**Hand-over note after the visit to the mountain rescue service**

They want a folding quadcopter that flies a defibrillator to a casualty above the road and drops it in a box on a parachute. On foot their crews arrive too late. They and their partner valleys would take 40 aircraft a year.

**What it carries**
- The defibrillator is 133 x 126 x 50 mm. Its pads pouch, 120 x 110 x 50 mm, lies on top. Together they weigh 600 g.
- The release must also hold other loads, up to 3.5 kg.
- The load must stay on if power fails. The release unit must come off without tools.
- The defibrillator box should land at 6 m/s or less.

**Flight**
- 6.0 kg without release unit and box; 7.65 kg with both.
- 40 minutes of hover on one charge without the box, at 530 W.
- About 3,100 rpm in hover with the box on. The station has neighbours.
- Their chargers take 44.4 V packs.

**Size**
- The hangar shelf takes 1.3 x 1.3 m with the rotors turning, and 550 mm of height with the box hung underneath.
- For the car, it goes into a case of 520 x 520 x 400 mm inside. Legs and propellers may come off and travel beside it. The arms must fold by hand.

**Conditions**
- Outdoors, in rain and wet snow, from -20 to 40 °C.
- Rough ground, and sometimes a hard landing with the load still on.

**Money**
- Build cost of 6,500 euros each, bought units included.
- No more than 5,000 euros for moulds and special tools over the whole product. They won't commit beyond the first year.

Processes and suppliers are open.

# The design

### Two weights to design for

The pieces laid out below add up to an estimated 7.1 kg for the aircraft, 0.35 kg for the release unit and 1.4 kg for the packed box: 8.8 kg. That is over the goal, so I size the structure for what it will really weigh. With a 3.5 kg load it is 10.9 kg.

- Pull-up at 2 g: 10.9 x 9.81 x 2 / 4 = 53 N per rotor.
- Hard landing at 3 g: 10.9 x 9.81 x 3 / 2 = 160 N per leg.

### Rotors between the neighbours and the shelf

Slow rotors must be large. An 18 inch propeller needs (22/18)² = 1.5 times the speed of a 22 inch one for the same thrust, about 4,600 rpm. A 26 inch propeller with the same gap between discs spans 1.36 m, too wide for the shelf. The 22 inch propeller, 559 mm across on a 600 mm motor square, spans 1.16 m.

At 8.8 kg each rotor lifts 21.6 N and needs about 0.64 N m at 3,100 rpm. At 10.9 kg that becomes 0.79 N m. The bought 180 rpm/V outrunner gives 1.3 N m lasting and 2.9 N m peak, so a 2 g pull-up at 1.6 N m is allowed for seconds only. It drives the propeller directly.

### The pack, and where it sits

At 6.0 kg the ideal hover power is 290 W. At 55% overall efficiency that is 530 W, and 40 minutes with a fifth left in reserve takes 444 Wh: a 12-cell, 10 Ah pack.

Hung between body and release, its 59 mm case would raise the aircraft from 500 to 559 mm. It goes on top, on two rails with one thumb screw.

### Folding halfway out

If the arms folded down right at the body, the motors would hang 325 mm below the fold and the folded height would be about 460 mm. The case allows 400 mm. With the fold 220 mm from the centre, the folded aircraft is about 456 x 456 x 335 mm.

A cross pin would be the simple lock, but 0.1 mm of play 20 mm from the pivot becomes 1 mm at the motor. I use a union sleeve. It screws 3.5 turns onto an M36 x 2 thread on the fork and pulls on a cone of the tongue, clamping the stop faces metal on metal with about 450 N at 3 N m. The pivot lies 9.5 mm below the arm's axis, so thrust closes the faces. A 3 g landing tries to open them with 0.63 kg x 29.4 x 0.2 m = 3.7 N m, against 450 N x 9.5 mm = 4.3 N m of clamping. That margin is thin, and a weak hand or a dry thread can use it up. The sleeve also bridges the joint, but its share has yet to be worked out. A ball plunger in 24 flutes keeps the sleeve from backing off.

### Tubes, plates and legs

Plates, struts and skids are phenolic laminate. It has half the density of aluminium, needs only sawing, drilling and routing, and costs far less than carbon. The cost aim decides this, and stiffness pays for it. The arm tubes are roll-wrapped carbon and epoxy, at more cost. In phenolic the arm tip would rise almost 5 mm in hover, taking the 25 mm tube over the whole 330 mm and 7 GPa. Carbon at 70 GPa makes that 0.5 mm.

The inner tube is 30 mm with a 1.5 mm wall. Its worst section is the pin hole in the root: 53 N x 332 mm / 845 mm³ = 21 MPa, and about three times that at the hole's edge. Phenolic tube breaks at roughly 80 MPa dry and sooner wet, too thin a margin in flight. In carbon the hole's edge sees more, about 5 x 21 = 105 MPa, but the tube breaks at roughly 400 MPa. Carbon corrodes wet aluminium, so the tubes' cut ends and holes are still to be sealed with epoxy and the metal is anodised.

Two 2.5 mm plates stand 48 mm apart, with milled aluminium arm roots screwed to both, so arm bending becomes push and pull in the plates. The legs splay 18 degrees to clear the box and put the skids 440 mm apart. A landing bends the strut at the socket's mouth with 160 N x 101 mm / 614 mm³ = 26 MPa. 7075 braces over the sockets lead this into both plates.

### Letting go, and only when told

An electromagnet that holds by current drops the box when power fails. A hook on the servo's own arm would load the gears with 35 N x 12 mm = 0.42 N m all the time, and 0.84 N m at 2 g against a rating of 0.6. So the load hangs on a 6 mm cross pin in a clevis, and the servo only draws the pin. The 12 mm crank swings 48 degrees for a 9.8 mm stroke. It gives 50 N at rated torque against an estimated 27 N of friction, and 182 N stalled if the pin freezes shut.

A funnel leads the strap ring into the clevis. Two foam pads and two bent guides steady the box. The unit slides into a dovetail under the body and is held by a spring plunger. Its power and signal come through three leaf contacts, so there is no plug to pull.

### A box that hangs by its strap

Foam can't take a point load. The ring sits on an aluminium spreader bar, which ends in hard corner blocks. Two more blocks lie under the box, so the strap bears on plastic at every edge. The bought 1.2 m parachute lowers 1.4 kg at about 5 m/s, from √(2 x 13.7 / (1.225 x 0.8 x 1.13)).

### Forty a year without moulds

A mould for the body cover alone could use up the tooling budget. Cover, battery case, tail panel and release housing are therefore printed in ASA, with walls of 1.6 mm where they are only shells. The foam box is routed and sprayed with a skin. Hinge forks, tongues and lock sleeves, roots, motor mounts and sockets are turned or milled from 6061. Flat lids and guides are laser cut. Seals are cut from foam and rubber sheet. Motors, controllers, servo, radios, receivers, propellers and parachute are bought.

### Wires and weather

A 12 AWG pair and a signal pair run through each arm in braid, over the pivot, with slack for the fold. Each speed controller sits in the pod under its motor, on an aluminium lid in the rotor's wash, so the three phase leads stay short. Two 5 V supplies each feed the flight controller. Alone, either must give 2.0 A, all that the two 1 A pins of its plug can carry, so the flight controller can feed nothing more. The bay is closed by a foam gasket and breathes through a membrane. The motors stay open and drain.

### Bench first, cover last

Each arm is built, wired and run on the bench, then screwed to the lower plate. Radios, power board and flight controller tray follow, then upper plate, cover, battery rails and receiver masts. The tray lifts out through a window in the upper plate. There is no hatch: rails and masts come off before the cover does. A service socket at the tail spares most of those visits.

### Check against the note

- **Mass:** missed. About 7.1 kg against 6.0, and 8.8 kg against 7.65. The milled arm and leg parts must get thinner, but at about 1.5 kg in all they can't give up 1.1 kg. The rest would have to come out of the pack, and the aircraft's own parachute adds weight again.
- **Hover power and time:** missed. At 7.1 kg hover takes about 680 W, which gives 31 minutes with a fifth in reserve. With the box on it is about 23 minutes. A larger pack adds weight, so a question to the rescue service: which comes first, 40 minutes or 6.0 kg?
- **Rotor speed:** to be tested. 3,100 rpm is worked out for 8.8 kg.
- **44.4 V packs:** met, with 12 cells x 3.7 V.
- **3.5 kg load:** to be tested, in the release and in flight. In a 3 g landing the ring's weakest section, the 2.5 mm strip under the spreader bar, bends with at most 103 N x 10.2 mm / 8 / 2.1 mm³ = 63 MPa, and the two clevis screws 52 N each. The parachute suits only about 2 kg at 6 m/s.
- **Defibrillator and pouch:** met as drawn. The seat is 134 x 127 mm and the room 100 mm high; the soft pouch takes up the tolerance.
- **Landing speed of the defibrillator box:** to be tested. It is 5 m/s by calculation at sea level, and more in thin air. The shock inside is to be tested too.
- **Hold without power, release unit off without tools:** met as drawn. The load pulls across the pin, whose full section reaches 3.5 mm past the ring. The plunger has a knob.
- **Shelf:** met as drawn, at 1.16 m square and 500 mm high. Whether the aircraft's own parachute fits under 550 mm here, and under 400 mm in the car case, is to be checked.
- **Car case:** met as drawn, at 456 x 456 x 335 mm. Folding by hand is to be tested: each lock sleeve is smooth, 39 mm across, and needs 3 N m. If gloves slip, it needs a knurl. Legs and propellers come off with hexagon keys, and the propellers' eight screws need fresh thread lock each time.
- **Rain, snow, -20 to 40 °C:** to be tested, above all a cold battery and the open motors.
- **Hard landing:** missed on rough ground. A stone under a skid's end bends it with 160 N x 230 mm / 223 mm³ = 165 MPa, twice what phenolic tube bears, so the skids need a stronger tube. The rest is to be tested. The stresses above are nominal.
- **Build cost:** not costed. Phenolic stock, bought drives and plain cut sheet serve it; carbon arm tubes and the aircraft's own parachute add to it. Quotes must be added up against the 6,500 euros.
- **Tooling:** not costed. No piece needs a mould, but jigs and gauges have to be priced against the 5,000 euros.

Other weak spots: in phenolic the arms would bend at roughly 13 Hz. Carbon at 70 GPa is ten times as stiff and brings that to about 13 x √10 = 41 Hz, and higher with the aluminium hinge counted. The rotors make 46 to 58 turns a second in hover, from 7.1 to 10.9 kg, so the arms may shake. If they do, the tubes' diameter or wall must change. No sensor tells whether the box has gone, and a stuck one can fall on someone later: the clevis needs a switch that reports the ring. Four rotors leave no spare if one fails. The aircraft needs a parachute that fires by itself and stops the rotors; its weight shortens the hover further.

The model below has no switch for the ring, no parachute for the aircraft and no thinner metal yet. Next:

1. Build a carbon arm, load it wet, and run its rotor through all speeds to see whether it shakes.
2. Choose the aircraft's canopy, find room for it and drop-test it.
3. Draw the ring's switch and wiring. The servo takes all three leaf contacts, so the signal needs a fourth.
4. Weigh what thinner metal saves, then size the pack by the rescue service's answer.

All four, and the stronger skids, hold up release.

design.py (build123d, millimetres) builds the pieces and their assembly, and ends with product, the parts list, where each made piece names the folder of its shop programs. Its other words: bodies: what moves as one, the first standing still; joins: how the copies of a body hold; joints: a tree, each at 0 in the pose drawn; after: joints that move first; stops: copies that meet at the end of a range; loops: pins that close a linkage; followers: pushed along until they touch; cables: drawn only; order: each copy with the way it comes from, and how far; show: about six seconds of the product at work; comes_out: pulls right out; carries: the load of its use; yearly: how many are made in a year; spec: the ratings, loads, sizes and flows of such a product; drives: what moves each axis; tools: tool points with their payload; balances: it walks, flies, swims or balances; harnesses: wires and cables with their ends, holds and runs, cut to length. Part 1 of 4:

FILE: design.py
"""Folding quadcopter for alpine rescue, with a release unit that drops a defibrillator box on a parachute."""

import math

from build123d import *


# ---------------------------------------------------------------- screws and fits
PITCH = {2: 0.4, 3: 0.5, 4: 0.7, 5: 0.8}
CLEAR = {2: 2.4, 3: 3.4, 4: 4.5}
TAP_DEPTH = {3: 8, 4: 9.5}
DRILL_PAST = 2
INSERT_D, INSERT_L, INSERT_HOLE = 4, 6, 8
PRESS_NUT_HOLE, PRESS_NUT_BODY, PRESS_NUT_SHANK = {3: 4.2, 4: 6.4}, {3: (5.6, 1.5), 4: (8.7, 2)}, 1.5  # broaching nuts PEM KF2
PILOT_D = 2.3  # for 2.9 tapping screws
KEY_D, KEY_L, KEY_HOLE = 3, 4, 3.1  # dowels that clock the tubes
PIN_PRESS = 0.02  # dowel holes are reamed so much under size
TUBE_PLAY, TUBE_WALL, LEAD_IN = 0.1, 1.5, 0.5
INNER_R = 5.2  # inside corners of milled outlines
LUG_W, LUG_REACH, PINCH_AT = 12, 23.5, 19.6  # pinch lug of motor mounts and leg sockets
SLIT_W, SAW_D, SAW_AT, SAW_IN = 1.2, 40, 30, 5.5  # its slit

# ---------------------------------------------------------------- body
BODY_Z, PLATE_T, BAY_H, COVER_RISE = 368, 2.5, 48, 4
FLOOR_Z = BODY_Z + PLATE_T
DECK_Z = FLOOR_Z + BAY_H
TOP_Z = DECK_Z + PLATE_T + COVER_RISE
NOSE_X, TAIL_X, WING_Y, BODY_R = 142, -120, 122, 8
BODY_HALF = [(NOSE_X, 24), (112, 38), (28, WING_Y), (-28, WING_Y), (-106, 44), (TAIL_X, 44)]
WALL, COVER_CHAMFER, COVER_BOSS_D = 1.6, 3, 9
DECK_INSET, WINDOW_R = 2.5, 8
DECK_WINDOWS = [(0, 0, 114, 52), (81, 0, 26, 36), (-84, 0, 32, 36), (0, 62, 38, 28), (0, -62, 38, 28)]  # x, y, length, width
GASKET_W, GASKET_T, GASKET_SQUEEZE = 3, 3, 0.9
ARM_SEAL_W, ARM_SEAL_T, TAIL_SEAL_T = 44, 3.5, 2.5  # foam behind the cover's notches
SPACER_D = 6


def both(x, y):
    """A place and its mirror image across the centre line."""
    return [(x, -y), (x, y)]


def four(x, y):
    """The corners of a centred rectangle."""
    return [(x, -y), (-x, -y), (-x, y), (x, y)]


def polar(r, degrees):
    return r * math.cos(math.radians(degrees)), r * math.sin(math.radians(degrees))


WING_SPACERS = four(29, 106)
END_SPACERS = both(108, 24) + both(-92, 40)
COVER_PADS = both(-108, 26) + both(0, 38) + both(100, 10)  # under the battery

# ---------------------------------------------------------------- arms: lengths run along the arm from the body's centre
ARM_ANGLES = (-45, -135, 135, 45)  # front right, rear right, rear left, front left
BLADE_ANGLES = (100, 24, -9, 46)
ARM_Z, DIHEDRAL = 391.5, 5.5
HINGE_S, MOTOR_S = 220, 430
INNER_D, OUTER_D = 30, 25
ROOT_AT, ROOT_L, ROOT_WAIST = 82.5, 39, 34
ROOT_SCREWS, ROOT_POST, ROOT_RELIEF = four(15, 19), 9, 8
ROOT_WINDOW, ROOT_WINDOW_R = (21, 27), 6.5
ROOT_SEAT_S, ROOT_MOUTH_S, ROOT_MOUTH_D, ROOT_WAY_D, ROOT_KEY_X = 66, 100.5, 33, 25, 13.5
GROMMET_D, POD_GROMMET_D, GROMMET_T, GROMMET_BORE, GROMMET_S = 27.6, 20.6, 6, 8, 78
HEAD_D, HEAD_PLAY, LOCK_THREAD, LOCK_PITCH = 33.9, 0.1, 36, 2
FORK_SHOULDER, FORK_THREAD_X, RELIEF_L, RELIEF_D = -27, -17, 4, 33.2
FORK_END, FORK_FLOOR, FORK_BORE, FORK_KEY = -53, -9.5, 23.5, -40  # from the fold
NECK_D, TONGUE_END, SOCKET_D = 29.9, 62, 29
TONGUE_HEAD, TONGUE_FLOOR, TONGUE_SEAT, TONGUE_BORE, TONGUE_KEY = 10, 9.5, 25, 20, 50
PIVOT_D, PIVOT_DROP, KNUCKLE_R, PIVOT_HEAD_D, PIVOT_HEAD_H, PIVOT_PLAY = 6, 9.5, 6, 8, 4.5, 0.04
PIVOT_THREAD_L, PIVOT_RELIEF, PIVOT_KEY, PIVOT_KEY_PLAY, PIVOT_KEY_DEPTH, PIVOT_SWARF = 7, (3.1, 1.1), 3, 0.05, 2.5, 0.8  # M4 end and hexagon socket
TONGUE_W, FORK_GAP, CHEEK_ROOM, CHEEK_ROOM_R, STOP_FACE_Z = 9, 12, 6.8, 2.1, -1.8
WAY_D, WAY_Z, WAY_DEPTH = 16, 5, 12.5  # cable way over the pivot
BUSH_D, BUSH_L, BUSH_FLANGE_D, BUSH_FLANGE_T, BUSH_BORE, BUSH_PRESS = 8, 4.2, 11, 0.8, 6.1, 0.06
DISC_D, DISC_BORE, DISC_T, DISC_FREE, DISC_FITTED, SHIM_T = 12, 6.2, 0.6, 0.95, 0.7, 0.3
SLEEVE_X, SLEEVE_D, SLEEVE_L, SLEEVE_CHAMFER = -24, 39, 49, 1.5
SLEEVE_THREAD_L, SLEEVE_TRAVEL = 8, 32
FLUTES, FLUTE_D, FLUTE_DEPTH, FLUTE_L = 24, 4, 0.65, 7  # the ratchet in the sleeve's lip
DETENT_X, DETENT_D, DETENT_L, DETENT_TOP, DETENT_BALL, DETENT_STROKE = 21, 4, 5, 14.8, 3, 0.9  # its ball plunger
O_RING_X, O_RING_BORE, O_RING_CORD, GROOVE_D, GROOVE_W = 15, 27, 1.5, 27.6, 2  # seals the fold
STOP_WIRE, STOP_GROOVE_D, STOP_GROOVE_W = 2, 28, 2.15  # DIN 7993 A30
LINER_L, LINER_BORE = 27, 20
POD_D, POD_H, POD_NECK_X, POD_SOCKET_X, LAMP_X, LAMP_PAD_W = 70, 30, -37, -62, 36.5, 14
POD_WALL, POD_ROOF, POD_SEAT_X, POD_KEY_X, POD_BOSS_D, LID_T = 1.5, 2.5, -35, -44, 7, 1.5
POD_PINCH_X, POD_CENTRE_D, LAMP_D = (-58, -51), 14, 8
PHASE_Y, PHASE_SLOT = 24, (14, 8)
LID_SCREWS = [polar(31, a) for a in ARM_ANGLES]
LID_DRAINS, DRAIN_D = [(-28, 0), *both(0, 27)], 3
MOTOR_SCREWS = [polar(16, a) for a in ARM_ANGLES]  # motor base: 4 x M3 on a 32 circle
MOTOR_D, MOTOR_H, SHAFT_D, SLOTS, POLES = 68, 25, 6, 24, 28
STACK_D, STACK_Z, STACK_H, BEARING_Z = 60, 8, 10, (2, 14)
ESC_SIZE, ESC_SCREWS, PAD_T = (40, 30, 12), [(-14, 0), (14, 0)], 0.5
PROP_D, PROP_PITCH, HUB_D, HUB_H, CAP_D, CAP_T = 559, 188, 30, 7, 28, 2  # 22 x 7.4 inch
PROP_PILOT, PROP_SCREWS = 4, [(-9, 0), (9, 0)]  # propeller seat: 4 pilot, 2 x M3 at 18
# radius, chord, leading edge ahead of the blade's axis, thickness, share of the full pitch angle, leading edge above the hub's middle
BLADE_ROWS = [(12, 17, 8.5, 5.5, 0, 0), (26, 21, 10, 5, 0.14, 0.3), (42, 29, 12, 4.8, 0.45, 0.8), (60, 43, 15, 4.6, 0.85, 0.3), (80, 51, 17, 4.4, 1, -0.8), (110, 50, 17, 4, 1, -2),
              (150, 44, 15.5, 3.4, 1, -2.7), (190, 37, 13, 2.8, 1, -3), (230, 29, 10, 2.2, 1, -3), (262, 22, 6.5, 1.7, 1, -3), (PROP_D / 2, 13, 1.5, 1.2, 1, -3)]
INNER_L = HINGE_S + FORK_SHOULDER - ROOT_SEAT_S
OUTER_L = MOTOR_S + POD_SEAT_X - HINGE_S - TONGUE_SEAT
FORK_SLOT_DEPTH = HEAD_D / 2 - PIVOT_DROP  # its floor stops the fold at 90 degrees
CHEEK_Y = -TONGUE_W / 2 - BUSH_FLANGE_T  # the cheek that the pivot screw seats on
PIVOT_L = SHIM_T + DISC_FITTED - 2 * CHEEK_Y
LIP_R = (NECK_D + HEAD_PLAY) / 2
FLUTE_R = LIP_R + FLUTE_DEPTH - FLUTE_D / 2
STOP_RING_X = SLEEVE_X + SLEEVE_L + SLEEVE_TRAVEL + STOP_WIRE / 2
RISE = math.radians(DIHEDRAL)
ROOT_KEY_Z = ARM_Z + (ROOT_AT + ROOT_KEY_X) * math.tan(RISE) + INNER_D / 2 - TUBE_WALL
ROOT_KEY_S = (ROOT_AT + ROOT_KEY_X + (INNER_D - TUBE_WALL) / 2 * math.sin(RISE)) / math.cos(RISE)
# along the tube, side, diameter
INNER_HOLES = [(ROOT_KEY_S - ROOT_SEAT_S, 1, 3.3), (HINGE_S + FORK_KEY - ROOT_SEAT_S, -1, KEY_HOLE)]
OUTER_HOLES = [(TONGUE_KEY - TONGUE_SEAT, -1, KEY_HOLE), (OUTER_L + POD_KEY_X - POD_SEAT_X, -1, KEY_HOLE)]

# ---------------------------------------------------------------- legs: depths run down the strut from the lower plate
LEG_Y, SPLAY, STRUT_D, STRUT_L = 104, 18, 25, 354
LEG_BOSS_D, LEG_MOUTH = 30, 46
LEG_FOOT_W, LEG_FOOT_OUT, LEG_FOOT_R, LEG_SHOULDER, LEG_SEAT, LEG_WAY_D = 44, 17, 5, 11, 8, 21
LEG_SCREWS, LEG_PINCH, BUTTON_AT, BUTTON_HOLE, BUTTON_TIP = four(17, 10), 41, 24, 10, 15.6
DISH_W, DISH_WALL = 20, 0.8  # finger room round the button
BRACE_T, BRACE_W, BRACE_FOOT_W, BRACE_FOOT_T, BRACE_R = 9, 9, 29, 10, 1.6
TEE_D, TEE_TOP, TEE_SEAT, TEE_BOLT = 30, 34, 12.3, 26
TEE_NOSE = [(5.5, -8.6), (12, -3), (TEE_D / 2, 6)]
SKID_D, SKID_L, SKID_CAP_D, SKID_CAP_L, SKID_CAP_END = 14, 490, 24, 24, 3
SKID_WALL = 2.5
LEG_L = LEG_SEAT + STRUT_L + TEE_SEAT
DISH_X = (STRUT_D + TUBE_PLAY) / 2 + DISH_WALL

# ---------------------------------------------------------------- battery
CASE_X, CASE_L, CASE_W, CASE_H, CASE_R = -5, 224, 86, 56, 6
CASE_LID_T, CASE_RIM_W, CASE_RIM_H, SKIRT_T, SKIRT_H = 2.6, 5, 1, 1.2, 6
SCUPPER_W, CASE_DRAINS, CASE_DRAIN = 8, four(98, CASE_W / 2), (5, 2)
CASE_SCREWS, CASE_PILOT_DEPTH = four(107.6, 37), 10
CASE_WELLS = [(0, 30.4), (-24.8, 16), (24.8, 16)]  # y and width of the hollows behind each bulkhead
PACK_SIZE, PACK_PAD, PACK_PAD_X = (208, 82, 50), (14, 60, 6), 92  # the cells have 4.4 mm to swell
LEAD_Z, LEAD_SLOT = 38, (20, 11)
LEAD_GROMMET_W, LEAD_GROMMET_DOWN, LEAD_GRIP = 30, 10, (12, 6)
LIP_L, LIP_W, LIP_H, SLIDE_PLAY = 100, 3, 2.4, 0.3
TAB_L, TAB_W, TAB_T, THUMB_X = 24, 22, 3, 121
RAIL_L, RAIL_W, RAIL_H, RAIL_SCREW_X, RAIL_SCREW_Y = 110, 12, 5.4, 28, 51

# ---------------------------------------------------------------- avionics
BOARD_T, BOARD_LIFT, POST_H, DAMPER_H, TRAY_T = 1.6, 6, 10, 8, 1.5
BOARD_HALF = [(98, 24), (58, 24), (34, 48), (-34, 48), (-58, 24), (-78, 24)]
BOARD_POSTS, BOARD_HOLE, BOARD_WAY_D = four(50, 18), 3.2, 10
INLET_PAD_X, INLET_PITCH, INLET_HOLE = -71, 12, 4.5  # wire pads of the power board
PAYLOAD_PLUG_X, PORT_X, PORT_PITCH, FEED_R, THROTTLE_PLUGS = 35, 93, 14, 11, four(42, 22)  # its sockets
VOLTS, ARM_AMPS = 44.4, 15  # a rotor takes so much at its rated torque
TRAY_L, TRAY_W, TRAY_R = 110, 46, 5
PILOT_SIZE, PILOT_SCREWS = (70, 40, 14), four(29, 14)  # flight controller
RADIO_Y, RADIO_SIZE, RADIO_SCREWS = 67, (46, 28, 12), [(-17, 0), (17, 0)]
AERIALS, SMA_HOLE, AERIAL_L, AERIAL_LEAN, AERIAL_TURN = both(47, 89), 6.5, 112, 22, 40  # SMA bulkheads
MAST_Y, MAST_D, MAST_H, MAST_FOOT_D, MAST_FOOT_T = 90, 12, 29, 30, 2.5
MAST_BORE, MAST_SCREWS = 9, [(-10.5, 0), (10.5, 0)]
PUCK_D, PUCK_H, PUCK_SOCKET = 58, 16, 8
CAMERA_X, CAMERA_Z, CAMERA_SIZE, LENS_D, LENS_L = 173, 401.5, (26, 28, 26), 18, 17
NOSE_BACK, NOSE_POST, NOSE_W, NOSE_H, NOSE_HOOD_T, NOSE_CHEEK_Z, NOSE_REACH = 126, 12.5, 34, 47.5, 2, 18, 58
NOSE_SCREWS, NOSE_WAY_D, NOSE_GAP, NOSE_GROMMET = both(132, 11), 9, 2.2, (2, 9.5, 2.5)
VENT_AT, VENT_SIZE = (112, 0), (11, 0.3)  # the bay breathes through a membrane, for the barometer
NICHE_X, NICHE_W, NICHE_H, NICHE_BACK, NICHE_SILL, NICHE_MOUTH = -105, 72, 40, 6, 10, -116.8  # tail panel
NICHE_SCREWS, INLET_Z, INLET_SIZE, INLET_SCREW_Y, ARMING_Y, ARMING_D = both(-108, 20), 397.5, (24.4, 12.4), 16.5, 27, 7  # AS120 socket
PLUG_SIZE, PLUG_IN, PLUG_OUT, PLUG_PIN = (23, 11), 12, 22, 5
SERVICE_D, SERVICE_L = 8, 12  # M8 socket that brings out the flight controller's USB
BOARD_Z = FLOOR_Z + BOARD_LIFT
POST_Z = BOARD_Z + BOARD_T
TRAY_Z = POST_Z + POST_H + DAMPER_H
PILOT_Z = TRAY_Z + TRAY_T

# ---------------------------------------------------------------- payload connector and release
PAYLOAD_SCREWS = four(30, 30)  # payload face: 4 x M4 on a 60 square
DOVE_SIDE, DOVE_H, DOVE_R = 70, 11.5, 5
DOVE_W, DOVE_DEPTH, DOVE_ANGLE, DOVE_PLAY = 50, 8, 60, 0.1
DOVE_POCKET, DOVE_POCKET_DEPTH, DOVE_STOP, STOP_NOTCH_W = (-9, 0, 44, 46), 2, (31.8, 16), 3.6
RAIL_SEAL, RAIL_SEAL_GAP, UPSTAND_T, RAIL_CAP_T = (56, 10, 3), 2.3, 4, 8  # foam shuts both ends of the dovetail
PLUNGER_X, PLUNGER_Z, NOTCH_W, NOTCH_Y = -11, 4, 3.2, 19.5
CONTACT_X, CONTACT_PITCH, CONTACT_WINDOW, CONTACT_SCREW_Y, FLOOR_WINDOW = 23, 4, (10, 18), 12, (15, 34)
SHOE_L, SHOE_H, SHOE_W, SHOE_DROP, SHOE_FLOOR, CHANNEL_W, CHANNEL_FROM = DOVE_SIDE, 8, 48.8, 0.5, 3, 20, -19
SHOE_WINDOW, SMALL_R = (17.5, 0, 20, 15), 3.2
SHOE_SCREW_Y = 15.5
CLEVIS_SCREWS, SHOE_SCREWS, WALL_SCREWS = both(0, SHOE_SCREW_Y), both(-22, SHOE_SCREW_Y), [(22, -SHOE_SCREW_Y), (16, SHOE_SCREW_Y)]
CARD_X, CARD_L, CARD_W, CARD_SCREWS, SERVO_PLUG_X = 7, 44, 19, [(-10, 0), (2.5, 0)], 12  # release board
SHROUD_L, SHROUD_W, SHROUD_R = 112, 84, 12
ROOF_T, SHROUD_SCREWS, SHROUD_BOSS_D, SINK_D, ANCHOR_AT = 3, four(51, 11), 9, 6.72, (-27, 0)
RIM_GAP, RIM_PAD, SHROUD_DRAINS = 3, (4, 56, 4), both(44, 28) + both(-8, 26)  # two pads press on the box with 11 N
FUNNEL_MOUTH, FUNNEL_THROAT, FUNNEL_H, THROAT_H = (32, 32), (17, 3.2), 42, 5  # leads the ring into the clevis
PIN_Z, PIN_D, PIN_PLAY, PIN_TIP, PIN_EYE, PIN_TAIL, PIN_FLAT, PIN_FLAT_FROM = 322, 6, 0.05, -8, 15, 18.5, 1.5, 11.5
PIN_NOSE_D, PIN_NOSE_L, PIN_BUSH_D, PIN_BUSH_L, PIN_BUSH_PRESS = 2.5, 3.5, 8, 10, 0.04
CLEVIS_T, CLEVIS_W, CLEVIS_NECK, CLEVIS_FOOT_W, CLEVIS_FOOT_T = 11, 23, 14, 39, 3.5
CLEVIS_GAP, CLEVIS_BELOW, CLEVIS_ABOVE, CLEVIS_MOUTH = 2.6, 7.5, 11, 2
CRANK, LINK_L, LINK_W, LINK_T, LINK_HOLE, SWING, SHOULDER_L = 12, 9.5, 6.4, 1.5, 3.1, 24, 2
SERVO_SIZE, SERVO_SHAFT, SERVO_HOLES = (37, 20, 40), 10, four(5, 24)  # standard servo: 40 x 20, holes 48 x 10
SERVO_FACE_X, SERVO_WALL_X, SERVO_WALL_T, SERVO_EAR_T, SERVO_EAR_L, SERVO_WALL_Y = 10, 20.5, 8, 2.5, 54, (11, 39)
WALL_FOOT_L, WALL_FOOT_W, WALL_FOOT_T = 16, 39, 5
RING_T, RING_W, RING_EYE, RING_FOOT_W, RING_SHOULDER, RING_SLOT, RISER_HOLE, RISER_Z = 2, 16, (10, 8), 28, 5, (22, 2.2), 5, 9
SHOE_Z = BODY_Z - DOVE_H - SHOE_DROP
ROOF_Z = SHOE_Z - ROOF_T
RAIL_SEAL_X = DOVE_SIDE / 2 + RAIL_SEAL_GAP
RAIL_CAP_SCREWS = both(RAIL_SEAL_X + RAIL_CAP_T / 2, 12)
SERVO_Y = PIN_EYE + LINK_L + CRANK * math.sin(math.radians(SWING))
SERVO_Z = PIN_Z + CRANK * math.cos(math.radians(SWING))
STROKE = 2 * CRANK * math.sin(math.radians(SWING))
DOVE_SLOPE = 1 / math.tan(math.radians(DOVE_ANGLE))

# ---------------------------------------------------------------- box
BOX_L, BOX_W, BOX_H, BOX_Z, BOX_R = 228, 186, 153, 110, 6
BOX_LID_T, BOX_WALL, BOX_PLUG, BOX_ROOM_R = 20, 18, 10, 10
NEST, AED_SIZE = (134, 127, 50), (133, 126, 50)
CHUTE_SIZE, CHUTE_X, CHUTE_R, CHUTE_SEAT, BAG_T = (32, 76, 84), -35, 10, 12, 0.5
BLOCK_SIZE, BAR_SIDE, BAR_WALL, BAR_SUNK, BAR_SOCKET, RING_SEAT_W = (30, 22, 15), 10, 1, 2.5, 15, 3  # corner blocks and spreader bar
BOX_FEET, FOOT_H = four(96, 77), 4
STRAP_W, STRAP_T, BUCKLE_Z, BUCKLE_SIZE = 20, 1.5, 22, (40, 7, 30)
BUCKLE_BAR_D, BUCKLE_BAR_PITCH, STRAP_DIVE, STRAP_LAP, STRAP_TAIL = 3, 11, 30, 32, 90  # sewn lap and free tail
GUIDE_W, GUIDE_T, GUIDE_DOWN, GUIDE_UP, GUIDE_RISE, GUIDE_CLEAR, GUIDE_R = 30, 2.5, 20, 24, 4, 2, 3
GUIDE_FLARE, GUIDE_FLARE_L = 20, 13
GUIDE_SCREW_X, GUIDE_SCREW_Z, GUIDE_PAD_X, GUIDE_PAD_T, GUIDE_PAD_H = 5, 18, 9, 5.5, 22
PARTITION_X, RISER_Y, RISER_NOTCH = -16, -8, (6, 9)
BOX_TOP = BOX_Z + BOX_H
RIM_Z = BOX_TOP + RIM_GAP
BAR_L = BOX_W - 2 * (BLOCK_SIZE[1] - BAR_SOCKET) - 1
GUIDE_REACH = (BOX_W - SHROUD_W) / 2 + STRAP_T + GUIDE_CLEAR

# ---------------------------------------------------------------- frames
X, Y, Z = Vector(1, 0, 0), Vector(0, 1, 0), Vector(0, 0, 1)
CUT = Mode.SUBTRACT
ARM_RISE = Pos(0, 0, ARM_Z) * Rot(0, -DIHEDRAL, 0)
ARM_IN_ROOT = Pos(-ROOT_AT, 0, -FLOOR_Z) * ARM_RISE
ROOTS = [Rot(0, 0, a) * Pos(ROOT_AT, 0, FLOOR_Z) for a in ARM_ANGLES]
ARMS = [Rot(0, 0, a) * ARM_RISE for a in ARM_ANGLES]
HINGES = [arm * Pos(HINGE_S, 0, 0) for arm in ARMS]
PODS = [arm * Pos(MOTOR_S, 0, 0) for arm in ARMS]
MOTORS = [pod * Pos(0, 0, POD_H / 2) for pod in PODS]
ROTORS = [motor * Rot(0, 0, blade - a) for motor, blade, a in zip(MOTORS, BLADE_ANGLES, ARM_ANGLES)]
SIDES = [Rot(0, 0, 0), Rot(0, 0, 180)]
LEGS = [side * Pos(0, -LEG_Y, BODY_Z) * Rot(-SPLAY, 0, 0) for side in SIDES]
TEES = [leg * Pos(0, 0, -LEG_L) for leg in LEGS]
MASTS = [side * Pos(0, -MAST_Y, TOP_Z) for side in SIDES]


def point(frame, x=0, y=0, z=0):
    """A place in a frame, in the coordinates that the frame stands in."""
    return [round(v, 4) for v in (frame * Pos(x, y, z)).position]


def way(frame, direction):
    """A direction in a frame, likewise."""
    return [round(v, 6) for v in (frame * Pos(direction)).position - frame.position]


def facing(at, direction):
    """A place whose z axis points along the direction."""
    return Plane(at, z_dir=direction).location


ROOT_HOLES = [tuple(point(root, x, y)[:2]) for root in ROOTS for x, y in ROOT_SCREWS]
LEG_HOLES = [(x, side * LEG_Y + y) for side in (-1, 1) for x, y in LEG_SCREWS]
BRACES = four(LEG_SCREWS[-1][0], LEG_Y)
RADIO_HOLES = [(x, side * RADIO_Y) for side in (-1, 1) for x, _ in RADIO_SCREWS]
MAST_HOLES = [(x, side * MAST_Y) for side in (-1, 1) for x, _ in MAST_SCREWS]
RAIL_HOLES = four(RAIL_SCREW_X, RAIL_SCREW_Y)
FLOOR_HOLES = {CLEAR[3]: WING_SPACERS + END_SPACERS + BOARD_POSTS + RADIO_HOLES + NOSE_SCREWS + NICHE_SCREWS + RAIL_CAP_SCREWS,
               CLEAR[4]: ROOT_HOLES + LEG_HOLES + PAYLOAD_SCREWS + [VENT_AT], SMA_HOLE: AERIALS}
DECK_HOLES = {CLEAR[3]: WING_SPACERS + END_SPACERS, PRESS_NUT_HOLE[3]: RAIL_HOLES + MAST_HOLES, CLEAR[4]: ROOT_HOLES + BRACES,
              PRESS_NUT_HOLE[4]: [(THUMB_X, 0)], MAST_BORE: both(0, MAST_Y)}


# ================================================================ features
def boss(d, at, direction, length, mode=Mode.ADD):
    """A round boss from a place along a direction."""
    with BuildSketch(Plane(at, z_dir=direction)) as face:
        Circle(d / 2)
    extrude(face.sketch, length, mode=mode)


def hole(d, at, direction, depth):
    boss(d, at, direction, depth, CUT)


def bosses(d, places, z, height, mode=Mode.ADD):
    """Upright round bosses from the level z."""
    with BuildSketch(Plane.XY.offset(z)) as faces:
        with Locations(*places):
            Circle(d / 2)
    extrude(faces.sketch, height, mode=mode)


def holes(d, places, z, depth):
    bosses(d, places, z, depth, CUT)


def blind_threads(size, places, z, sense):
    """Upright tapped holes, drilled on past the thread; sense is +1 upward or -1 downward."""
    holes(size, places, z, sense * TAP_DEPTH[size])
    holes(size - PITCH[size], places, z, sense * (TAP_DEPTH[size] + DRILL_PAST))


def pad(x, y, length, width, z, height, r=0, mode=Mode.ADD, plane=Plane.XY):
    """A rectangle with corner radius r, extruded from the level z of a plane."""
    with BuildSketch(plane.offset(z)) as face:
        with Locations((x, y)):
            RectangleRounded(length, width, r) if r else Rectangle(length, width)
    extrude(face.sketch, height, mode=mode)


def pocket(x, y, length, width, z, depth, r=0, plane=Plane.XY):
    pad(x, y, length, width, z, depth, r, CUT, plane)


def turned(profile, frame=Location(), mode=Mode.ADD):
    """A profile of (radius, height) revolved about the z axis of a frame."""
    with BuildSketch(Plane(frame * Plane.XZ.location)) as face:
        Polygon(*profile, align=None)
    revolve(face.sketch, Axis(frame.position, Plane(frame).z_dir), mode=mode)


ALONG_X = Rot(0, 90, 0)
ALONG_Y = Rot(-90, 0, 0)


def mirrored(half):
    """A whole outline from its left half."""
    return half + [(x, -y) for x, y in reversed(half)]


def body_outline(inset=0, z=0):
    with BuildSketch(Plane.XY.offset(z)) as outline:
        Polygon(*mirrored(BODY_HALF), align=None)
        fillet(outline.vertices(), BODY_R)
        if inset:
            offset(amount=-inset)
    return outline.sketch


def clamp_outline(plane, d):
    """A round socket with its pinch lug toward the plane's x."""
    with BuildSketch(plane) as outline:
        Circle(d / 2)
        Rectangle(LUG_REACH, LUG_W, align=(Align.MIN, Align.CENTER))
        fillet([v for v in outline.vertices() if 0 < v.X < d / 2 and abs(abs(v.Y) - LUG_W / 2) < 0.01], INNER_R)
    return outline.sketch


def slit(plane):
    """The saw cut through a pinch lug; the plane's origin is the socket's mouth, x points inward and y along the lug."""
    with BuildSketch(plane) as cut:
        with Locations((SAW_IN - SAW_D / 2, SAW_AT)):
            SlotCenterToCenter(SAW_D, SAW_D)
    extrude(cut.sketch, SLIT_W / 2, both=True, mode=CUT)


# ================================================================ body
def make_lower_plate():
    with BuildPart() as plate:
        extrude(body_outline(), PLATE_T)
        for d, places in FLOOR_HOLES.items():
            holes(d, places, 0, PLATE_T)
        pocket(CONTACT_X, 0, *FLOOR_WINDOW, 0, PLATE_T, SMALL_R)
    return plate.part


def make_upper_plate():
    with BuildPart() as plate:
        extrude(body_outline(DECK_INSET), PLATE_T)
        for d, places in DECK_HOLES.items():
            holes(d, places, 0, PLATE_T)
        for window in DECK_WINDOWS:
            pocket(*window, 0, PLATE_T, WINDOW_R)
    return plate.part


def make_spacer():
    with BuildPart() as spacer:
        boss(SPACER_D, (0, 0, 0), Z, BAY_H)
        blind_threads(3, [(0, 0)], 0, 1)
        blind_threads(3, [(0, 0)], BAY_H, -1)
    return spacer.part


def make_gasket():
    with BuildPart() as gasket:
        extrude(body_outline(), GASKET_T)
        extrude(body_outline(GASKET_W), GASKET_T, mode=CUT)
    return gasket.part


def make_arm_seal():
    """Stuck to the root round the tube; it stands on the gasket. Origin at the level of the floor."""
    with BuildPart() as seal:
        pad(0, (GASKET_T + BAY_H) / 2, ARM_SEAL_W, BAY_H - GASKET_T, 0, ARM_SEAL_T)
        holes(INNER_D - 0.5, [(0, ARM_Z - FLOOR_Z + (ROOT_AT + (ROOT_L + ARM_SEAL_T) / 2) * math.tan(RISE))], 0, ARM_SEAL_T)
    return seal.part


def make_tail_seal():
    """Stuck to the rim of the tail panel. Origin at the level of the floor."""
    width, top = NICHE_W - 2 * WALL, NICHE_H - WALL
    with BuildPart() as seal:
        pad(0, (GASKET_T + top + GASKET_W) / 2, width + 2 * GASKET_W, top + GASKET_W - GASKET_T, 0, TAIL_SEAL_T)
        pocket(0, (NICHE_SILL + top) / 2, width, top - NICHE_SILL, 0, TAIL_SEAL_T, 2)
    return seal.part


def make_nose_seal():
    """Stuck round the camera bracket, in the cover's notch. Origin at the level of the floor."""
    with BuildPart() as seal:
        pad(0, (GASKET_T + NOSE_H + GASKET_W) / 2, NOSE_W + 2 * GASKET_W, NOSE_H + GASKET_W - GASKET_T, 0, TAIL_SEAL_T)
        pocket(0, 0, NOSE_W, 2 * NOSE_H, 0, TAIL_SEAL_T)
    return seal.part


def make_nose_grommet():
    return make_ring(*NOSE_GROMMET)


def make_cover():
    """Origin on the floor of the bay. The skirt is notched for the arms and the camera, and stands on the gasket."""
    top, rim = TOP_Z - FLOOR_Z, GASKET_T - GASKET_SQUEEZE
    screws = WING_SPACERS + RAIL_HOLES + MAST_HOLES
    notch_w, notch_from, nose_y = INNER_D + 1, ROOT_AT + ROOT_L / 2, NOSE_W / 2 + NOSE_GAP
    notch_z = ARM_Z - FLOOR_Z + (notch_from + GASKET_W) * math.tan(RISE)
    with BuildPart() as room:
        extrude(body_outline(WALL), top - WALL)
        chamfer(room.edges().group_by(Axis.Z)[-1], COVER_CHAMFER - 1)
    with BuildPart() as cover:
        extrude(body_outline(z=rim), top - rim)
        chamfer(cover.edges().group_by(Axis.Z)[-1], COVER_CHAMFER)
        add(room.part, mode=CUT)
        bosses(COVER_BOSS_D, screws + COVER_PADS + [(THUMB_X, 0)], top, -COVER_RISE)
        holes(CLEAR[3], screws, top, -COVER_RISE)
        holes(CLEAR[4], [(THUMB_X, 0)], top, -COVER_RISE)
        holes(MAST_BORE, both(0, MAST_Y), top, -COVER_RISE)
        with BuildSketch(*[Plane.YZ.rotated((0, 0, a)).offset(notch_from) for a in ARM_ANGLES]):
            SlotCenterToCenter(2 * notch_z, notch_w, rotation=90)
        extrude(amount=BODY_R, mode=CUT)
        with BuildSketch(Plane.YZ.offset(NOSE_X)):
            Polygon(*[(y, z) for z, y in mirrored([(0, nose_y + 2), (3 * rim, nose_y), (NOSE_H + NOSE_GAP, nose_y)])], align=None)
        extrude(amount=BODY_R, both=True, mode=CUT)
        pocket(TAIL_X, 0, 2 * BODY_R, NICHE_W - 2 * WALL, 0, NICHE_H - WALL)
    return cover.part


def make_tail_panel():
    """A niche that holds the battery socket, the arming button and the service socket. Origin on the floor under the niche's back wall."""
    depth, inlet_z = NICHE_X - NICHE_MOUTH, INLET_Z - FLOOR_Z
    with BuildPart() as panel:
        pad(0, NICHE_H / 2, NICHE_W, NICHE_H, -depth, depth + NICHE_BACK, plane=Plane.YZ)
        pocket(0, (NICHE_SILL + NICHE_H - WALL) / 2, NICHE_W - 2 * WALL, NICHE_H - WALL - NICHE_SILL, -depth, depth, 2, Plane.YZ)
        pocket(0, inlet_z, INLET_SIZE[0] + 2 * SLIDE_PLAY, INLET_SIZE[1] + 2 * SLIDE_PLAY, 0, NICHE_BACK, plane=Plane.YZ)
        for side in (-1, 1):
            hole(INSERT_D, (0, side * INLET_SCREW_Y, inlet_z), X, NICHE_BACK)
        hole(ARMING_D + SLIDE_PLAY, (0, ARMING_Y, inlet_z), X, NICHE_BACK)
        hole(SERVICE_D + SLIDE_PLAY, (0, -ARMING_Y, inlet_z), X, NICHE_BACK)
        holes(INSERT_D, [(x - NICHE_X, y) for x, y in NICHE_SCREWS], 0, INSERT_HOLE)
    return panel.part


def make_camera_bracket():
    """A post that fills the cover's notch and bears on the gasket, with two cheeks and a hood. Origin on the floor under its back."""
    eye_z, front, rim = CAMERA_Z - FLOOR_Z, NOSE_X - NOSE_BACK, GASKET_T - GASKET_SQUEEZE
    with BuildPart() as bracket:
        with BuildSketch(Plane.XZ) as side:
            Polygon((0, 0), (NOSE_POST, 0), (NOSE_POST, rim), (front, rim), (front, NOSE_CHEEK_Z), (NOSE_REACH, NOSE_CHEEK_Z), (NOSE_REACH, NOSE_H), (0, NOSE_H), align=None)
            fillet(side.vertices().group_by(Axis.X)[-1].sort_by(Axis.Y)[0], BODY_R)
        extrude(amount=NOSE_W / 2, both=True)
        pocket(front + NOSE_REACH / 2, 0, NOSE_REACH, CAMERA_SIZE[1], 0, NOSE_H - NOSE_HOOD_T)
        hole(NOSE_WAY_D, (0, 0, eye_z), X, front)
        hole(CLEAR[3], (CAMERA_X - NOSE_BACK, -NOSE_W / 2, eye_z), Y, NOSE_W)
        holes(INSERT_D, [(x - NOSE_BACK, y) for x, y in NOSE_SCREWS], 0, INSERT_HOLE)
    return bracket.part


def make_mast():
    r = MAST_D / 2
    with BuildPart() as mast:
        turned([(MAST_BORE / 2, 0), (MAST_FOOT_D / 2, 0), (MAST_FOOT_D / 2, MAST_FOOT_T), (r + 1, MAST_FOOT_T), (r, MAST_FOOT_T + 1),
                (r, MAST_H - LEAD_IN), (r - LEAD_IN, MAST_H), (MAST_BORE / 2, MAST_H)])
        holes(CLEAR[3], MAST_SCREWS, 0, MAST_FOOT_T)
    return mast.part


def make_avionics_tray():
    with BuildPart() as tray:
        pad(0, 0, TRAY_L, TRAY_W, 0, TRAY_T, TRAY_R)
        holes(CLEAR[3], BOARD_POSTS + PILOT_SCREWS, 0, TRAY_T)
    return tray.part


def make_power_board():
    with BuildPart() as board:
        with BuildSketch():
            Polygon(*mirrored(BOARD_HALF), align=None)
        extrude(amount=BOARD_T)
        holes(BOARD_HOLE, BOARD_POSTS, 0, BOARD_T)
        holes(BOARD_WAY_D, [(CONTACT_X, 0)], 0, BOARD_T)
        holes(INLET_HOLE, both(INLET_PAD_X, INLET_PITCH / 2), 0, BOARD_T)
    return board.part


# ================================================================ battery
def make_battery_case():
    """Its lips slide under the two rails, and a thumb screw holds the tab. The pack lies between two flat bulkheads; its leads drop into a slot."""
    bulkhead_x = PACK_SIZE[0] / 2 + 0.2
    well_x, well_l = (bulkhead_x + CASE_L / 2) / 2, CASE_L / 2 - bulkhead_x - 2 * WALL
    with BuildPart() as case:
        pad(0, 0, CASE_L, CASE_W, 0, CASE_H, CASE_R)
        pad(-CASE_X, 0, LIP_L, CASE_W + 2 * LIP_W, 0, LIP_H, 1)
        pad(CASE_L / 2, 0, 2 * TAB_L, TAB_W, 0, TAB_T, CASE_R)
        pocket(0, 0, 2 * bulkhead_x, CASE_W - 2 * WALL, WALL, CASE_H)
        for y, width in CASE_WELLS:
            for x in (-well_x, well_x):
                pocket(x, y, well_l, width, WALL, CASE_H)
            pocket(0, y, 2 * well_x, CASE_DRAIN[0], WALL, CASE_DRAIN[1])
        pocket(-bulkhead_x, 0, 3 * WALL, CASE_WELLS[0][1], LEAD_Z - LEAD_GROMMET_DOWN, CASE_H)
        pocket(0, LEAD_Z + (CASE_H - LEAD_SLOT[1]) / 2, LEAD_SLOT[0], CASE_H, -CASE_L / 2, WALL, 5, Plane.YZ)
        for x, y in CASE_DRAINS:
            pocket(x, y, CASE_DRAIN[0], 3 * WALL, WALL, CASE_DRAIN[1])
        holes(PILOT_D, CASE_SCREWS, CASE_H, -CASE_PILOT_DEPTH)
        holes(CLEAR[4], [(THUMB_X - CASE_X, 0)], 0, TAB_T)
    return case.part


def make_battery_lid():
    """Its skirt laps over the case, and the rim is notched so that melt water runs off. Origin on the case's rim."""
    panel_z, over = CASE_LID_T - CASE_RIM_H, SLIDE_PLAY + SKIRT_T
    with BuildPart() as lid:
        pad(0, 0, CASE_L + 2 * over, CASE_W + 2 * over, -SKIRT_H, SKIRT_H + CASE_LID_T, CASE_R + over)
        pocket(0, 0, CASE_L + 2 * SLIDE_PLAY, CASE_W + 2 * SLIDE_PLAY, 0, -SKIRT_H, CASE_R + SLIDE_PLAY)
        pocket(0, 0, 2 * CASE_SCREWS[0][0] - 2 * CASE_RIM_W, CASE_W - 2 * CASE_RIM_W, panel_z, CASE_RIM_H, 2)
        for x, y in CASE_DRAINS:
            pocket(x, y, SCUPPER_W, 3 * CASE_RIM_W, panel_z, CASE_RIM_H)
        holes(CLEAR[3], CASE_SCREWS, 0, CASE_LID_T)
    return lid.part


def make_battery_pad():
    with BuildPart() as cushion:
        pad(0, 0, *PACK_PAD[:2], 0, PACK_PAD[2], 3)
    return cushion.part


def make_lead_grommet():
    """Goes onto the leads first, and shuts their slot up to the lid. Origin between the leads."""
    height = LEAD_GROMMET_DOWN + CASE_H - LEAD_Z
    with BuildPart() as grommet:
        pad(0, height / 2 - LEAD_GROMMET_DOWN, LEAD_GROMMET_W, height, 0, GROMMET_T, 1)
        with BuildSketch():
            SlotOverall(*LEAD_GRIP)
        extrude(amount=GROMMET_T, mode=CUT)
    return grommet.part


def battery_rail(side):
    """Origin under the line of its screws. The rebate is shut at the tail, where the case's lip stops."""
    inner = CASE_W / 2 + SLIDE_PLAY - RAIL_SCREW_Y
    with BuildPart() as rail:
        pad(0, inner + RAIL_W / 2, RAIL_L, RAIL_W, 0, RAIL_H, 2)
        pocket((RAIL_L - LIP_L) / 2, inner, RAIL_L, 2 * LIP_W, 0, LIP_H + SLIDE_PLAY)
        holes(CLEAR[3], [(-RAIL_SCREW_X, 0), (RAIL_SCREW_X, 0)], 0, RAIL_H)
        if side < 0:
            mirror(about=Plane.XZ, mode=Mode.REPLACE)
    return rail.part


def make_left_battery_rail():
    return battery_rail(1)


def make_right_battery_rail():
    return battery_rail(-1)


# ================================================================ arms
def make_arm_root():
    """Two bulkheads on four posts between the plates; the bore rises with the arm."""
    r, post_x, post_y = (INNER_D + TUBE_PLAY) / 2, *ROOT_SCREWS[-1]
    with BuildPart() as root:
        with BuildSketch() as plan:
            Rectangle(ROOT_L, ROOT_WAIST)
            with Locations((-post_x, 0), (post_x, 0)):
                Rectangle(ROOT_POST, 2 * post_y + ROOT_POST)
            fillet([v for v in plan.vertices() if abs(v.Y) < post_y and abs(v.X) < post_x], INNER_R)
            fillet([v for v in plan.vertices() if abs(v.Y) > post_y and abs(v.X) > post_x], SMALL_R)
        extrude(amount=BAY_H)
        pocket(0, 0, *ROOT_WINDOW, 0, BAY_H, ROOT_WINDOW_R)
        pocket(0, 0, ROOT_L, 2 * post_y - ROOT_POST, 0, ROOT_RELIEF)
        pocket(0, 0, 2 * post_x - ROOT_POST, 2 * post_y + ROOT_POST, 0, ROOT_RELIEF)
        turned([(0, ROOT_SEAT_S - 8), (ROOT_WAY_D / 2, ROOT_SEAT_S - 8), (ROOT_WAY_D / 2, ROOT_SEAT_S), (r, ROOT_SEAT_S), (r, ROOT_MOUTH_S - LEAD_IN),
                (r + LEAD_IN, ROOT_MOUTH_S), (ROOT_MOUTH_D / 2, ROOT_MOUTH_S), (ROOT_MOUTH_D / 2, ROOT_MOUTH_S + 8), (0, ROOT_MOUTH_S + 8)], ARM_IN_ROOT * ALONG_X, CUT)
        blind_threads(4, ROOT_SCREWS, 0, 1)
        blind_threads(4, ROOT_SCREWS, BAY_H, -1)
        holes(KEY_D - PIN_PRESS, [(ROOT_KEY_X, 0)], BAY_H, -2 * KEY_L)
    return root.part


def arm_tube(d, length, key_holes):
    with BuildPart() as tube:
        boss(d, (0, 0, 0), X, length)
        hole(d - 2 * TUBE_WALL, (0, 0, 0), X, length)
        for x, side, size in key_holes:
            hole(size, (x, 0, 0), Z * side, d)
    return tube.part


def make_inner_tube():
    return arm_tube(INNER_D, INNER_L, INNER_HOLES)


def make_outer_tube():
    return arm_tube(OUTER_D, OUTER_L, OUTER_HOLES)


def make_grommet():
    with BuildPart() as grommet:
        boss(GROMMET_D, (0, 0, 0), Z, GROMMET_T)
        hole(GROMMET_BORE, (0, 0, 0), Z, GROMMET_T)
    return grommet.part


def make_pod_grommet():
    with BuildPart() as grommet:
        boss(POD_GROMMET_D, (0, 0, 0), Z, GROMMET_T)
        hole(GROMMET_BORE, (0, 0, 0), Z, GROMMET_T)
    return grommet.part


def knuckle_waste(sense):
    """All that stands beyond the stop face, on the side given, except the round knuckle about the pivot."""
    with BuildSketch(Plane.XZ) as waste:
        with Locations((sense * KNUCKLE_R, 0)):
            Rectangle(2 * KNUCKLE_R, SLEEVE_D)
        with Locations((0, -PIVOT_DROP)):
            Circle(KNUCKLE_R, mode=CUT)
    return waste.sketch


SPIGOT_R = (INNER_D - TUBE_PLAY) / 2 - TUBE_WALL
KNUCKLE_STOCK = KNUCKLE_R + 0.5
FORK_PROFILE = [(SPIGOT_R - LEAD_IN, FORK_END), (SPIGOT_R, FORK_END + LEAD_IN), (SPIGOT_R, FORK_SHOULDER), (RELIEF_D / 2, FORK_SHOULDER), (LOCK_THREAD / 2, FORK_SHOULDER + 1),
                (LOCK_THREAD / 2, FORK_THREAD_X - 0.8), (HEAD_D / 2, FORK_THREAD_X), (HEAD_D / 2, KNUCKLE_STOCK)]


def arm_groove(d, x, width):
    """A groove round the arm's axis, from x outward."""
    turned([(d / 2, x), (SLEEVE_D / 2, x), (SLEEVE_D / 2, x + width), (d / 2, x + width)], ALONG_X, CUT)


def make_hinge_fork():
    """The fixed half of the fold, with the lock's thread. Origin in the middle of the stop face, x outward along the arm."""
    with BuildPart() as fork:
        turned([(0, FORK_END), *FORK_PROFILE, (0, KNUCKLE_STOCK)], ALONG_X)
        arm_groove(RELIEF_D, FORK_THREAD_X, RELIEF_L)
        hole(FORK_BORE, (FORK_END, 0, 0), X, FORK_FLOOR - FORK_END)
        extrude(knuckle_waste(1), SLEEVE_D, both=True, mode=CUT)
        hole(WAY_D, (0, 0, WAY_Z), -X, WAY_DEPTH)
        pocket(CHEEK_Y + FORK_GAP / 2, WAY_Z - HEAD_D / 2, FORK_GAP, HEAD_D, -FORK_SLOT_DEPTH, HEAD_D, plane=Plane.YZ)
        hole(PIVOT_HEAD_D, (0, 0, -PIVOT_DROP), Y, HEAD_D / 2)
        hole(4, (0, 0, -PIVOT_DROP), -Y, HEAD_D / 2)
        hole(KEY_D - PIN_PRESS, (FORK_KEY, 0, 0), -Z, HEAD_D / 2)
    return fork.part


SEAT_R = (OUTER_D + TUBE_PLAY) / 2
CONE_END = TONGUE_HEAD + (HEAD_D - NECK_D) / 2
TONGUE_PROFILE = [(NECK_D / 2 - 0.8, TONGUE_END), (NECK_D / 2, TONGUE_END - 1.4), (NECK_D / 2, CONE_END), (HEAD_D / 2, TONGUE_HEAD), (HEAD_D / 2, -KNUCKLE_STOCK)]
TONGUE_SOCKET = [(SEAT_R + LEAD_IN, TONGUE_END), (SEAT_R, TONGUE_END - LEAD_IN), (SEAT_R, TONGUE_SEAT), (TONGUE_BORE / 2, TONGUE_SEAT)]


def make_hinge_tongue():
    """The folding half, with the cone that the sleeve pulls on and the socket of the outer tube. Origin as for the fork."""
    with BuildPart() as tongue:
        turned([(0, -KNUCKLE_STOCK), *reversed(TONGUE_PROFILE), *TONGUE_SOCKET, (TONGUE_BORE / 2, TONGUE_FLOOR), (0, TONGUE_FLOOR)], ALONG_X)
        arm_groove(GROOVE_D, O_RING_X - GROOVE_W / 2, GROOVE_W)
        arm_groove(STOP_GROOVE_D, STOP_RING_X - STOP_GROOVE_W / 2, STOP_GROOVE_W)
        extrude(knuckle_waste(-1), SLEEVE_D, both=True, mode=CUT)
        hole(WAY_D, (0, 0, WAY_Z), X, WAY_DEPTH)
        for side in (-1, 1):
            pocket(side * (TONGUE_W + HEAD_D) / 2, STOP_FACE_Z - HEAD_D / 2, HEAD_D, HEAD_D, CHEEK_ROOM, -HEAD_D, CHEEK_ROOM_R, Plane.YZ)
        hole(BUSH_D, (0, -TONGUE_W / 2, -PIVOT_DROP), Y, TONGUE_W)
        hole(DETENT_D - PIN_PRESS, (DETENT_X, 0, 0), -Z, HEAD_D / 2)
        hole(KEY_D - PIN_PRESS, (TONGUE_KEY, 0, 0), -Z, HEAD_D / 2)
    return tongue.part


PIVOT_HEAD_R, PIVOT_TOP = (PIVOT_HEAD_D - PIVOT_PLAY) / 2, PIVOT_L + PIVOT_HEAD_H
PIVOT_PROFILE = [(1.5, -PIVOT_THREAD_L), (2, LEAD_IN - PIVOT_THREAD_L), (2, 0), (PIVOT_D / 2 - 0.3, 0), (PIVOT_D / 2, 0.3), (PIVOT_D / 2, PIVOT_L),
                 (PIVOT_HEAD_R - 0.3, PIVOT_L), (PIVOT_HEAD_R, PIVOT_L + 0.3), (PIVOT_HEAD_R, PIVOT_TOP - 0.8), (PIVOT_HEAD_R - 0.8, PIVOT_TOP)]

def make_pivot_screw():
    """Its shoulder seats on one cheek; its head is borne in the other and presses the disc spring. Origin on the shoulder."""
    relief_r, relief_l = PIVOT_RELIEF[0] / 2, PIVOT_RELIEF[1]
    with BuildPart() as screw:
        turned([(0, -PIVOT_THREAD_L), *PIVOT_PROFILE, (0, PIVOT_TOP)])
        turned([(relief_r, 0), (PIVOT_D, 0), (PIVOT_D, -relief_l), (relief_r, -relief_l)], mode=CUT)
        hole(PIVOT_KEY, (0, 0, PIVOT_TOP), -Z, PIVOT_KEY_DEPTH + PIVOT_SWARF)
        hexagon(PIVOT_KEY + PIVOT_KEY_PLAY, PIVOT_TOP, -PIVOT_KEY_DEPTH, CUT)
    return screw.part


BUSH_R = (BUSH_D + BUSH_PRESS) / 2
BUSH_PROFILE = [(BUSH_R - 0.3, BUSH_L), (BUSH_R, BUSH_L - LEAD_IN), (BUSH_R, 0), (BUSH_FLANGE_D / 2, 0), (BUSH_FLANGE_D / 2, -BUSH_FLANGE_T)]


def make_hinge_bush():
    with BuildPart() as bush:
        turned([(BUSH_BORE / 2, BUSH_L), *BUSH_PROFILE, (BUSH_BORE / 2, -BUSH_FLANGE_T)])
    return bush.part


SLEEVE_BORE_R = (HEAD_D + HEAD_PLAY) / 2
LIP_FROM = CONE_END - HEAD_PLAY / 2 - SLEEVE_X
SLEEVE_BORE = [(SLEEVE_BORE_R, LIP_FROM - SLEEVE_BORE_R + LIP_R), (LIP_R, LIP_FROM), (LIP_R, SLEEVE_L)]


def make_lock_sleeve():
    """A union nut: it screws onto the fork and pulls on the tongue's cone, which clamps the stop faces with 450 N at 3 N m. Origin at its mouth."""
    r, relief_end = SLEEVE_D / 2, SLEEVE_THREAD_L + RELIEF_L
    with BuildPart() as sleeve:
        turned([(r, 0), (r, SLEEVE_L - SLEEVE_CHAMFER), (r - SLEEVE_CHAMFER, SLEEVE_L), *reversed(SLEEVE_BORE),
                (SLEEVE_BORE_R, relief_end), (LOCK_THREAD / 2, relief_end), (LOCK_THREAD / 2, 0)])
        holes(FLUTE_D, [polar(FLUTE_R, 360 * k / FLUTES) for k in range(FLUTES)], SLEEVE_L, -FLUTE_L)
    return sleeve.part


LINER_R = (OUTER_D - TUBE_PLAY) / 2 - TUBE_WALL
LINER_PROFILE = [(LINER_R - 0.3, LINER_L), (LINER_R, LINER_L - LEAD_IN), (LINER_R, 0)]


def make_tube_insert():
    """Backs the outer tube under the motor mount's clamp."""
    with BuildPart() as liner:
        turned([(LINER_BORE / 2, LINER_L), *LINER_PROFILE, (LINER_BORE / 2, 0)])
    return liner.part


def make_motor_mount():
    """A pod for the speed controller, open below, with a slit socket. Origin where the arm's axis meets the motor's."""
    r, room_r, low = POD_D / 2, POD_D / 2 - POD_WALL, -POD_H / 2
    with BuildPart() as mount:
        with BuildSketch(Plane.XY.offset(low)) as plan:
            Circle(r)
            Polygon((POD_NECK_X, low), (0, low), (0, LUG_REACH), (POD_NECK_X, LUG_REACH), align=None)
            Polygon(polar(r, -24), (LAMP_X, -LAMP_PAD_W / 2), (LAMP_X, LAMP_PAD_W / 2), polar(r, 24), align=None)
            fillet([v for v in plan.vertices() if POD_NECK_X + 1 < v.X < 0], INNER_R)
        extrude(amount=POD_H)
        extrude(clamp_outline(Plane.YZ.offset(POD_SOCKET_X), SOCKET_D), POD_NECK_X - POD_SOCKET_X)
        with BuildSketch(Plane.XY.offset(low)) as room:
            Circle(room_r)
            with Locations(*LID_SCREWS):
                Circle(POD_BOSS_D / 2, mode=CUT)
            fillet([v for v in room.vertices() if abs(v.Y) > 1 and abs(math.hypot(v.X, v.Y) - room_r) < 0.01], INNER_R)
        extrude(amount=POD_H - POD_ROOF, mode=CUT)
        turned([(0, POD_SOCKET_X), (SEAT_R + LEAD_IN, POD_SOCKET_X), (SEAT_R, POD_SOCKET_X + LEAD_IN), (SEAT_R, POD_SEAT_X), (0, POD_SEAT_X)], ALONG_X, CUT)
        hole(LINER_BORE, (POD_SEAT_X, 0, 0), X, r / 2)
        hole(LAMP_D, (LAMP_X, 0, 0), -X, r / 2)
        hole(KEY_D - PIN_PRESS, (POD_KEY_X, 0, 0), -Z, POD_H / 2)
        slit(Plane.XY.shift_origin((POD_SOCKET_X, 0, 0)))
        holes(CLEAR[3], [(x, PINCH_AT) for x in POD_PINCH_X], 0, LUG_W / 2)
        holes(3, [(x, PINCH_AT) for x in POD_PINCH_X], 0, -LUG_W / 2)
        holes(CLEAR[3], MOTOR_SCREWS, -low, -POD_ROOF)
        holes(POD_CENTRE_D, [(0, 0)], -low, -POD_ROOF)
        pocket(0, PHASE_Y, *PHASE_SLOT, -low, -POD_ROOF, SMALL_R)
        blind_threads(3, LID_SCREWS, low, 1)
    return mount.part


def make_pod_lid():
    """Also the speed controller's heat sink."""
    with BuildPart() as lid:
        boss(POD_D, (0, 0, 0), Z, LID_T)
        holes(CLEAR[3], LID_SCREWS + ESC_SCREWS, 0, LID_T)
        holes(DRAIN_D, LID_DRAINS, 0, LID_T)
    return lid.part


def make_hub_cap():
    with BuildPart() as cap:
        boss(CAP_D, (0, 0, 0), Z, CAP_T)
        holes(CLEAR[3], PROP_SCREWS, 0, CAP_T)
        holes(CLEAR[4], [(0, 0)], 0, CAP_T)
    return cap.part


# ================================================================ legs
PLATE_IN_LEG = Rot(SPLAY, 0, 0)


def make_leg_socket():
    """Origin where the strut's axis meets the lower plate, z up the strut; the foot is a wedge of the splay."""
    r = (STRUT_D + TUBE_PLAY) / 2
    with BuildPart() as socket:
        pad(0, (LUG_REACH - LEG_FOOT_OUT) / 2, LEG_FOOT_W, LUG_REACH + LEG_FOOT_OUT, -LEG_SHOULDER, 2 * LEG_SHOULDER, LEG_FOOT_R)
        split(bisect_by=Plane(PLATE_IN_LEG), keep=Keep.BOTTOM)
        extrude(clamp_outline(Plane((0, 0, -LEG_MOUTH), x_dir=Y, z_dir=Z), LEG_BOSS_D), LEG_MOUTH - LEG_SHOULDER)
        turned([(0, -LEG_MOUTH), (r + LEAD_IN, -LEG_MOUTH), (r, LEAD_IN - LEG_MOUTH), (r, -LEG_SEAT), (0, -LEG_SEAT)], mode=CUT)
        hole(LEG_WAY_D, (0, 0, -LEG_SEAT), Z, 2 * LEG_SHOULDER)
        for x, y in LEG_SCREWS:
            hole(4, point(PLATE_IN_LEG, x, y, 1), way(PLATE_IN_LEG, -Z), 1 + LEG_SHOULDER + LEG_SEAT / 2 + y * math.sin(math.radians(SPLAY)))
        slit(Plane((0, 0, -LEG_MOUTH), x_dir=Z, z_dir=-X))
        hole(CLEAR[3], (0, PINCH_AT, -LEG_PINCH), X, LUG_W / 2)
        hole(3, (0, PINCH_AT, -LEG_PINCH), -X, LUG_W / 2)
        hole(BUTTON_HOLE, (0, 0, -BUTTON_AT), X, LEG_BOSS_D)
        hole(DISH_W, (DISH_X, 0, -BUTTON_AT), X, LEG_BOSS_D)
    return socket.part


def make_leg_brace():
    """Stands over the leg socket and leads the leg's bending into both plates. Origin on the floor."""
    with BuildPart() as brace:
        with BuildSketch(Plane.YZ) as side:
            Rectangle(BRACE_FOOT_W, BRACE_FOOT_T, align=(Align.CENTER, Align.MIN))
            Rectangle(BRACE_W, BAY_H, align=(Align.CENTER, Align.MIN))
            fillet([v for v in side.vertices() if abs(v.X) < BRACE_W and v.Y < BAY_H / 2], BRACE_R)
        extrude(amount=BRACE_T / 2, both=True)
        holes(CLEAR[4], both(0, LEG_SCREWS[-1][1]), 0, BRACE_FOOT_T)
        blind_threads(4, [(0, 0)], BAY_H, -1)
    return brace.part


STRUT_BUTTON_Z, STRUT_BOLT_Z = STRUT_L + LEG_SEAT - BUTTON_AT, TEE_BOLT - TEE_SEAT


def make_strut():
    with BuildPart() as strut:
        boss(STRUT_D, (0, 0, 0), Z, STRUT_L)
        hole(STRUT_D - 2 * TUBE_WALL, (0, 0, 0), Z, STRUT_L)
        hole(BUTTON_HOLE, (0, 0, STRUT_BUTTON_Z), X, STRUT_D)
        hole(CLEAR[3], (-STRUT_D, 0, STRUT_BOLT_Z), X, 2 * STRUT_D)
    return strut.part


TEE_BORE_R = (STRUT_D + TUBE_PLAY) / 2
TEE_SOCKET = [(TEE_BORE_R + LEAD_IN, TEE_TOP), (TEE_BORE_R, TEE_TOP - LEAD_IN), (TEE_BORE_R, TEE_SEAT)]
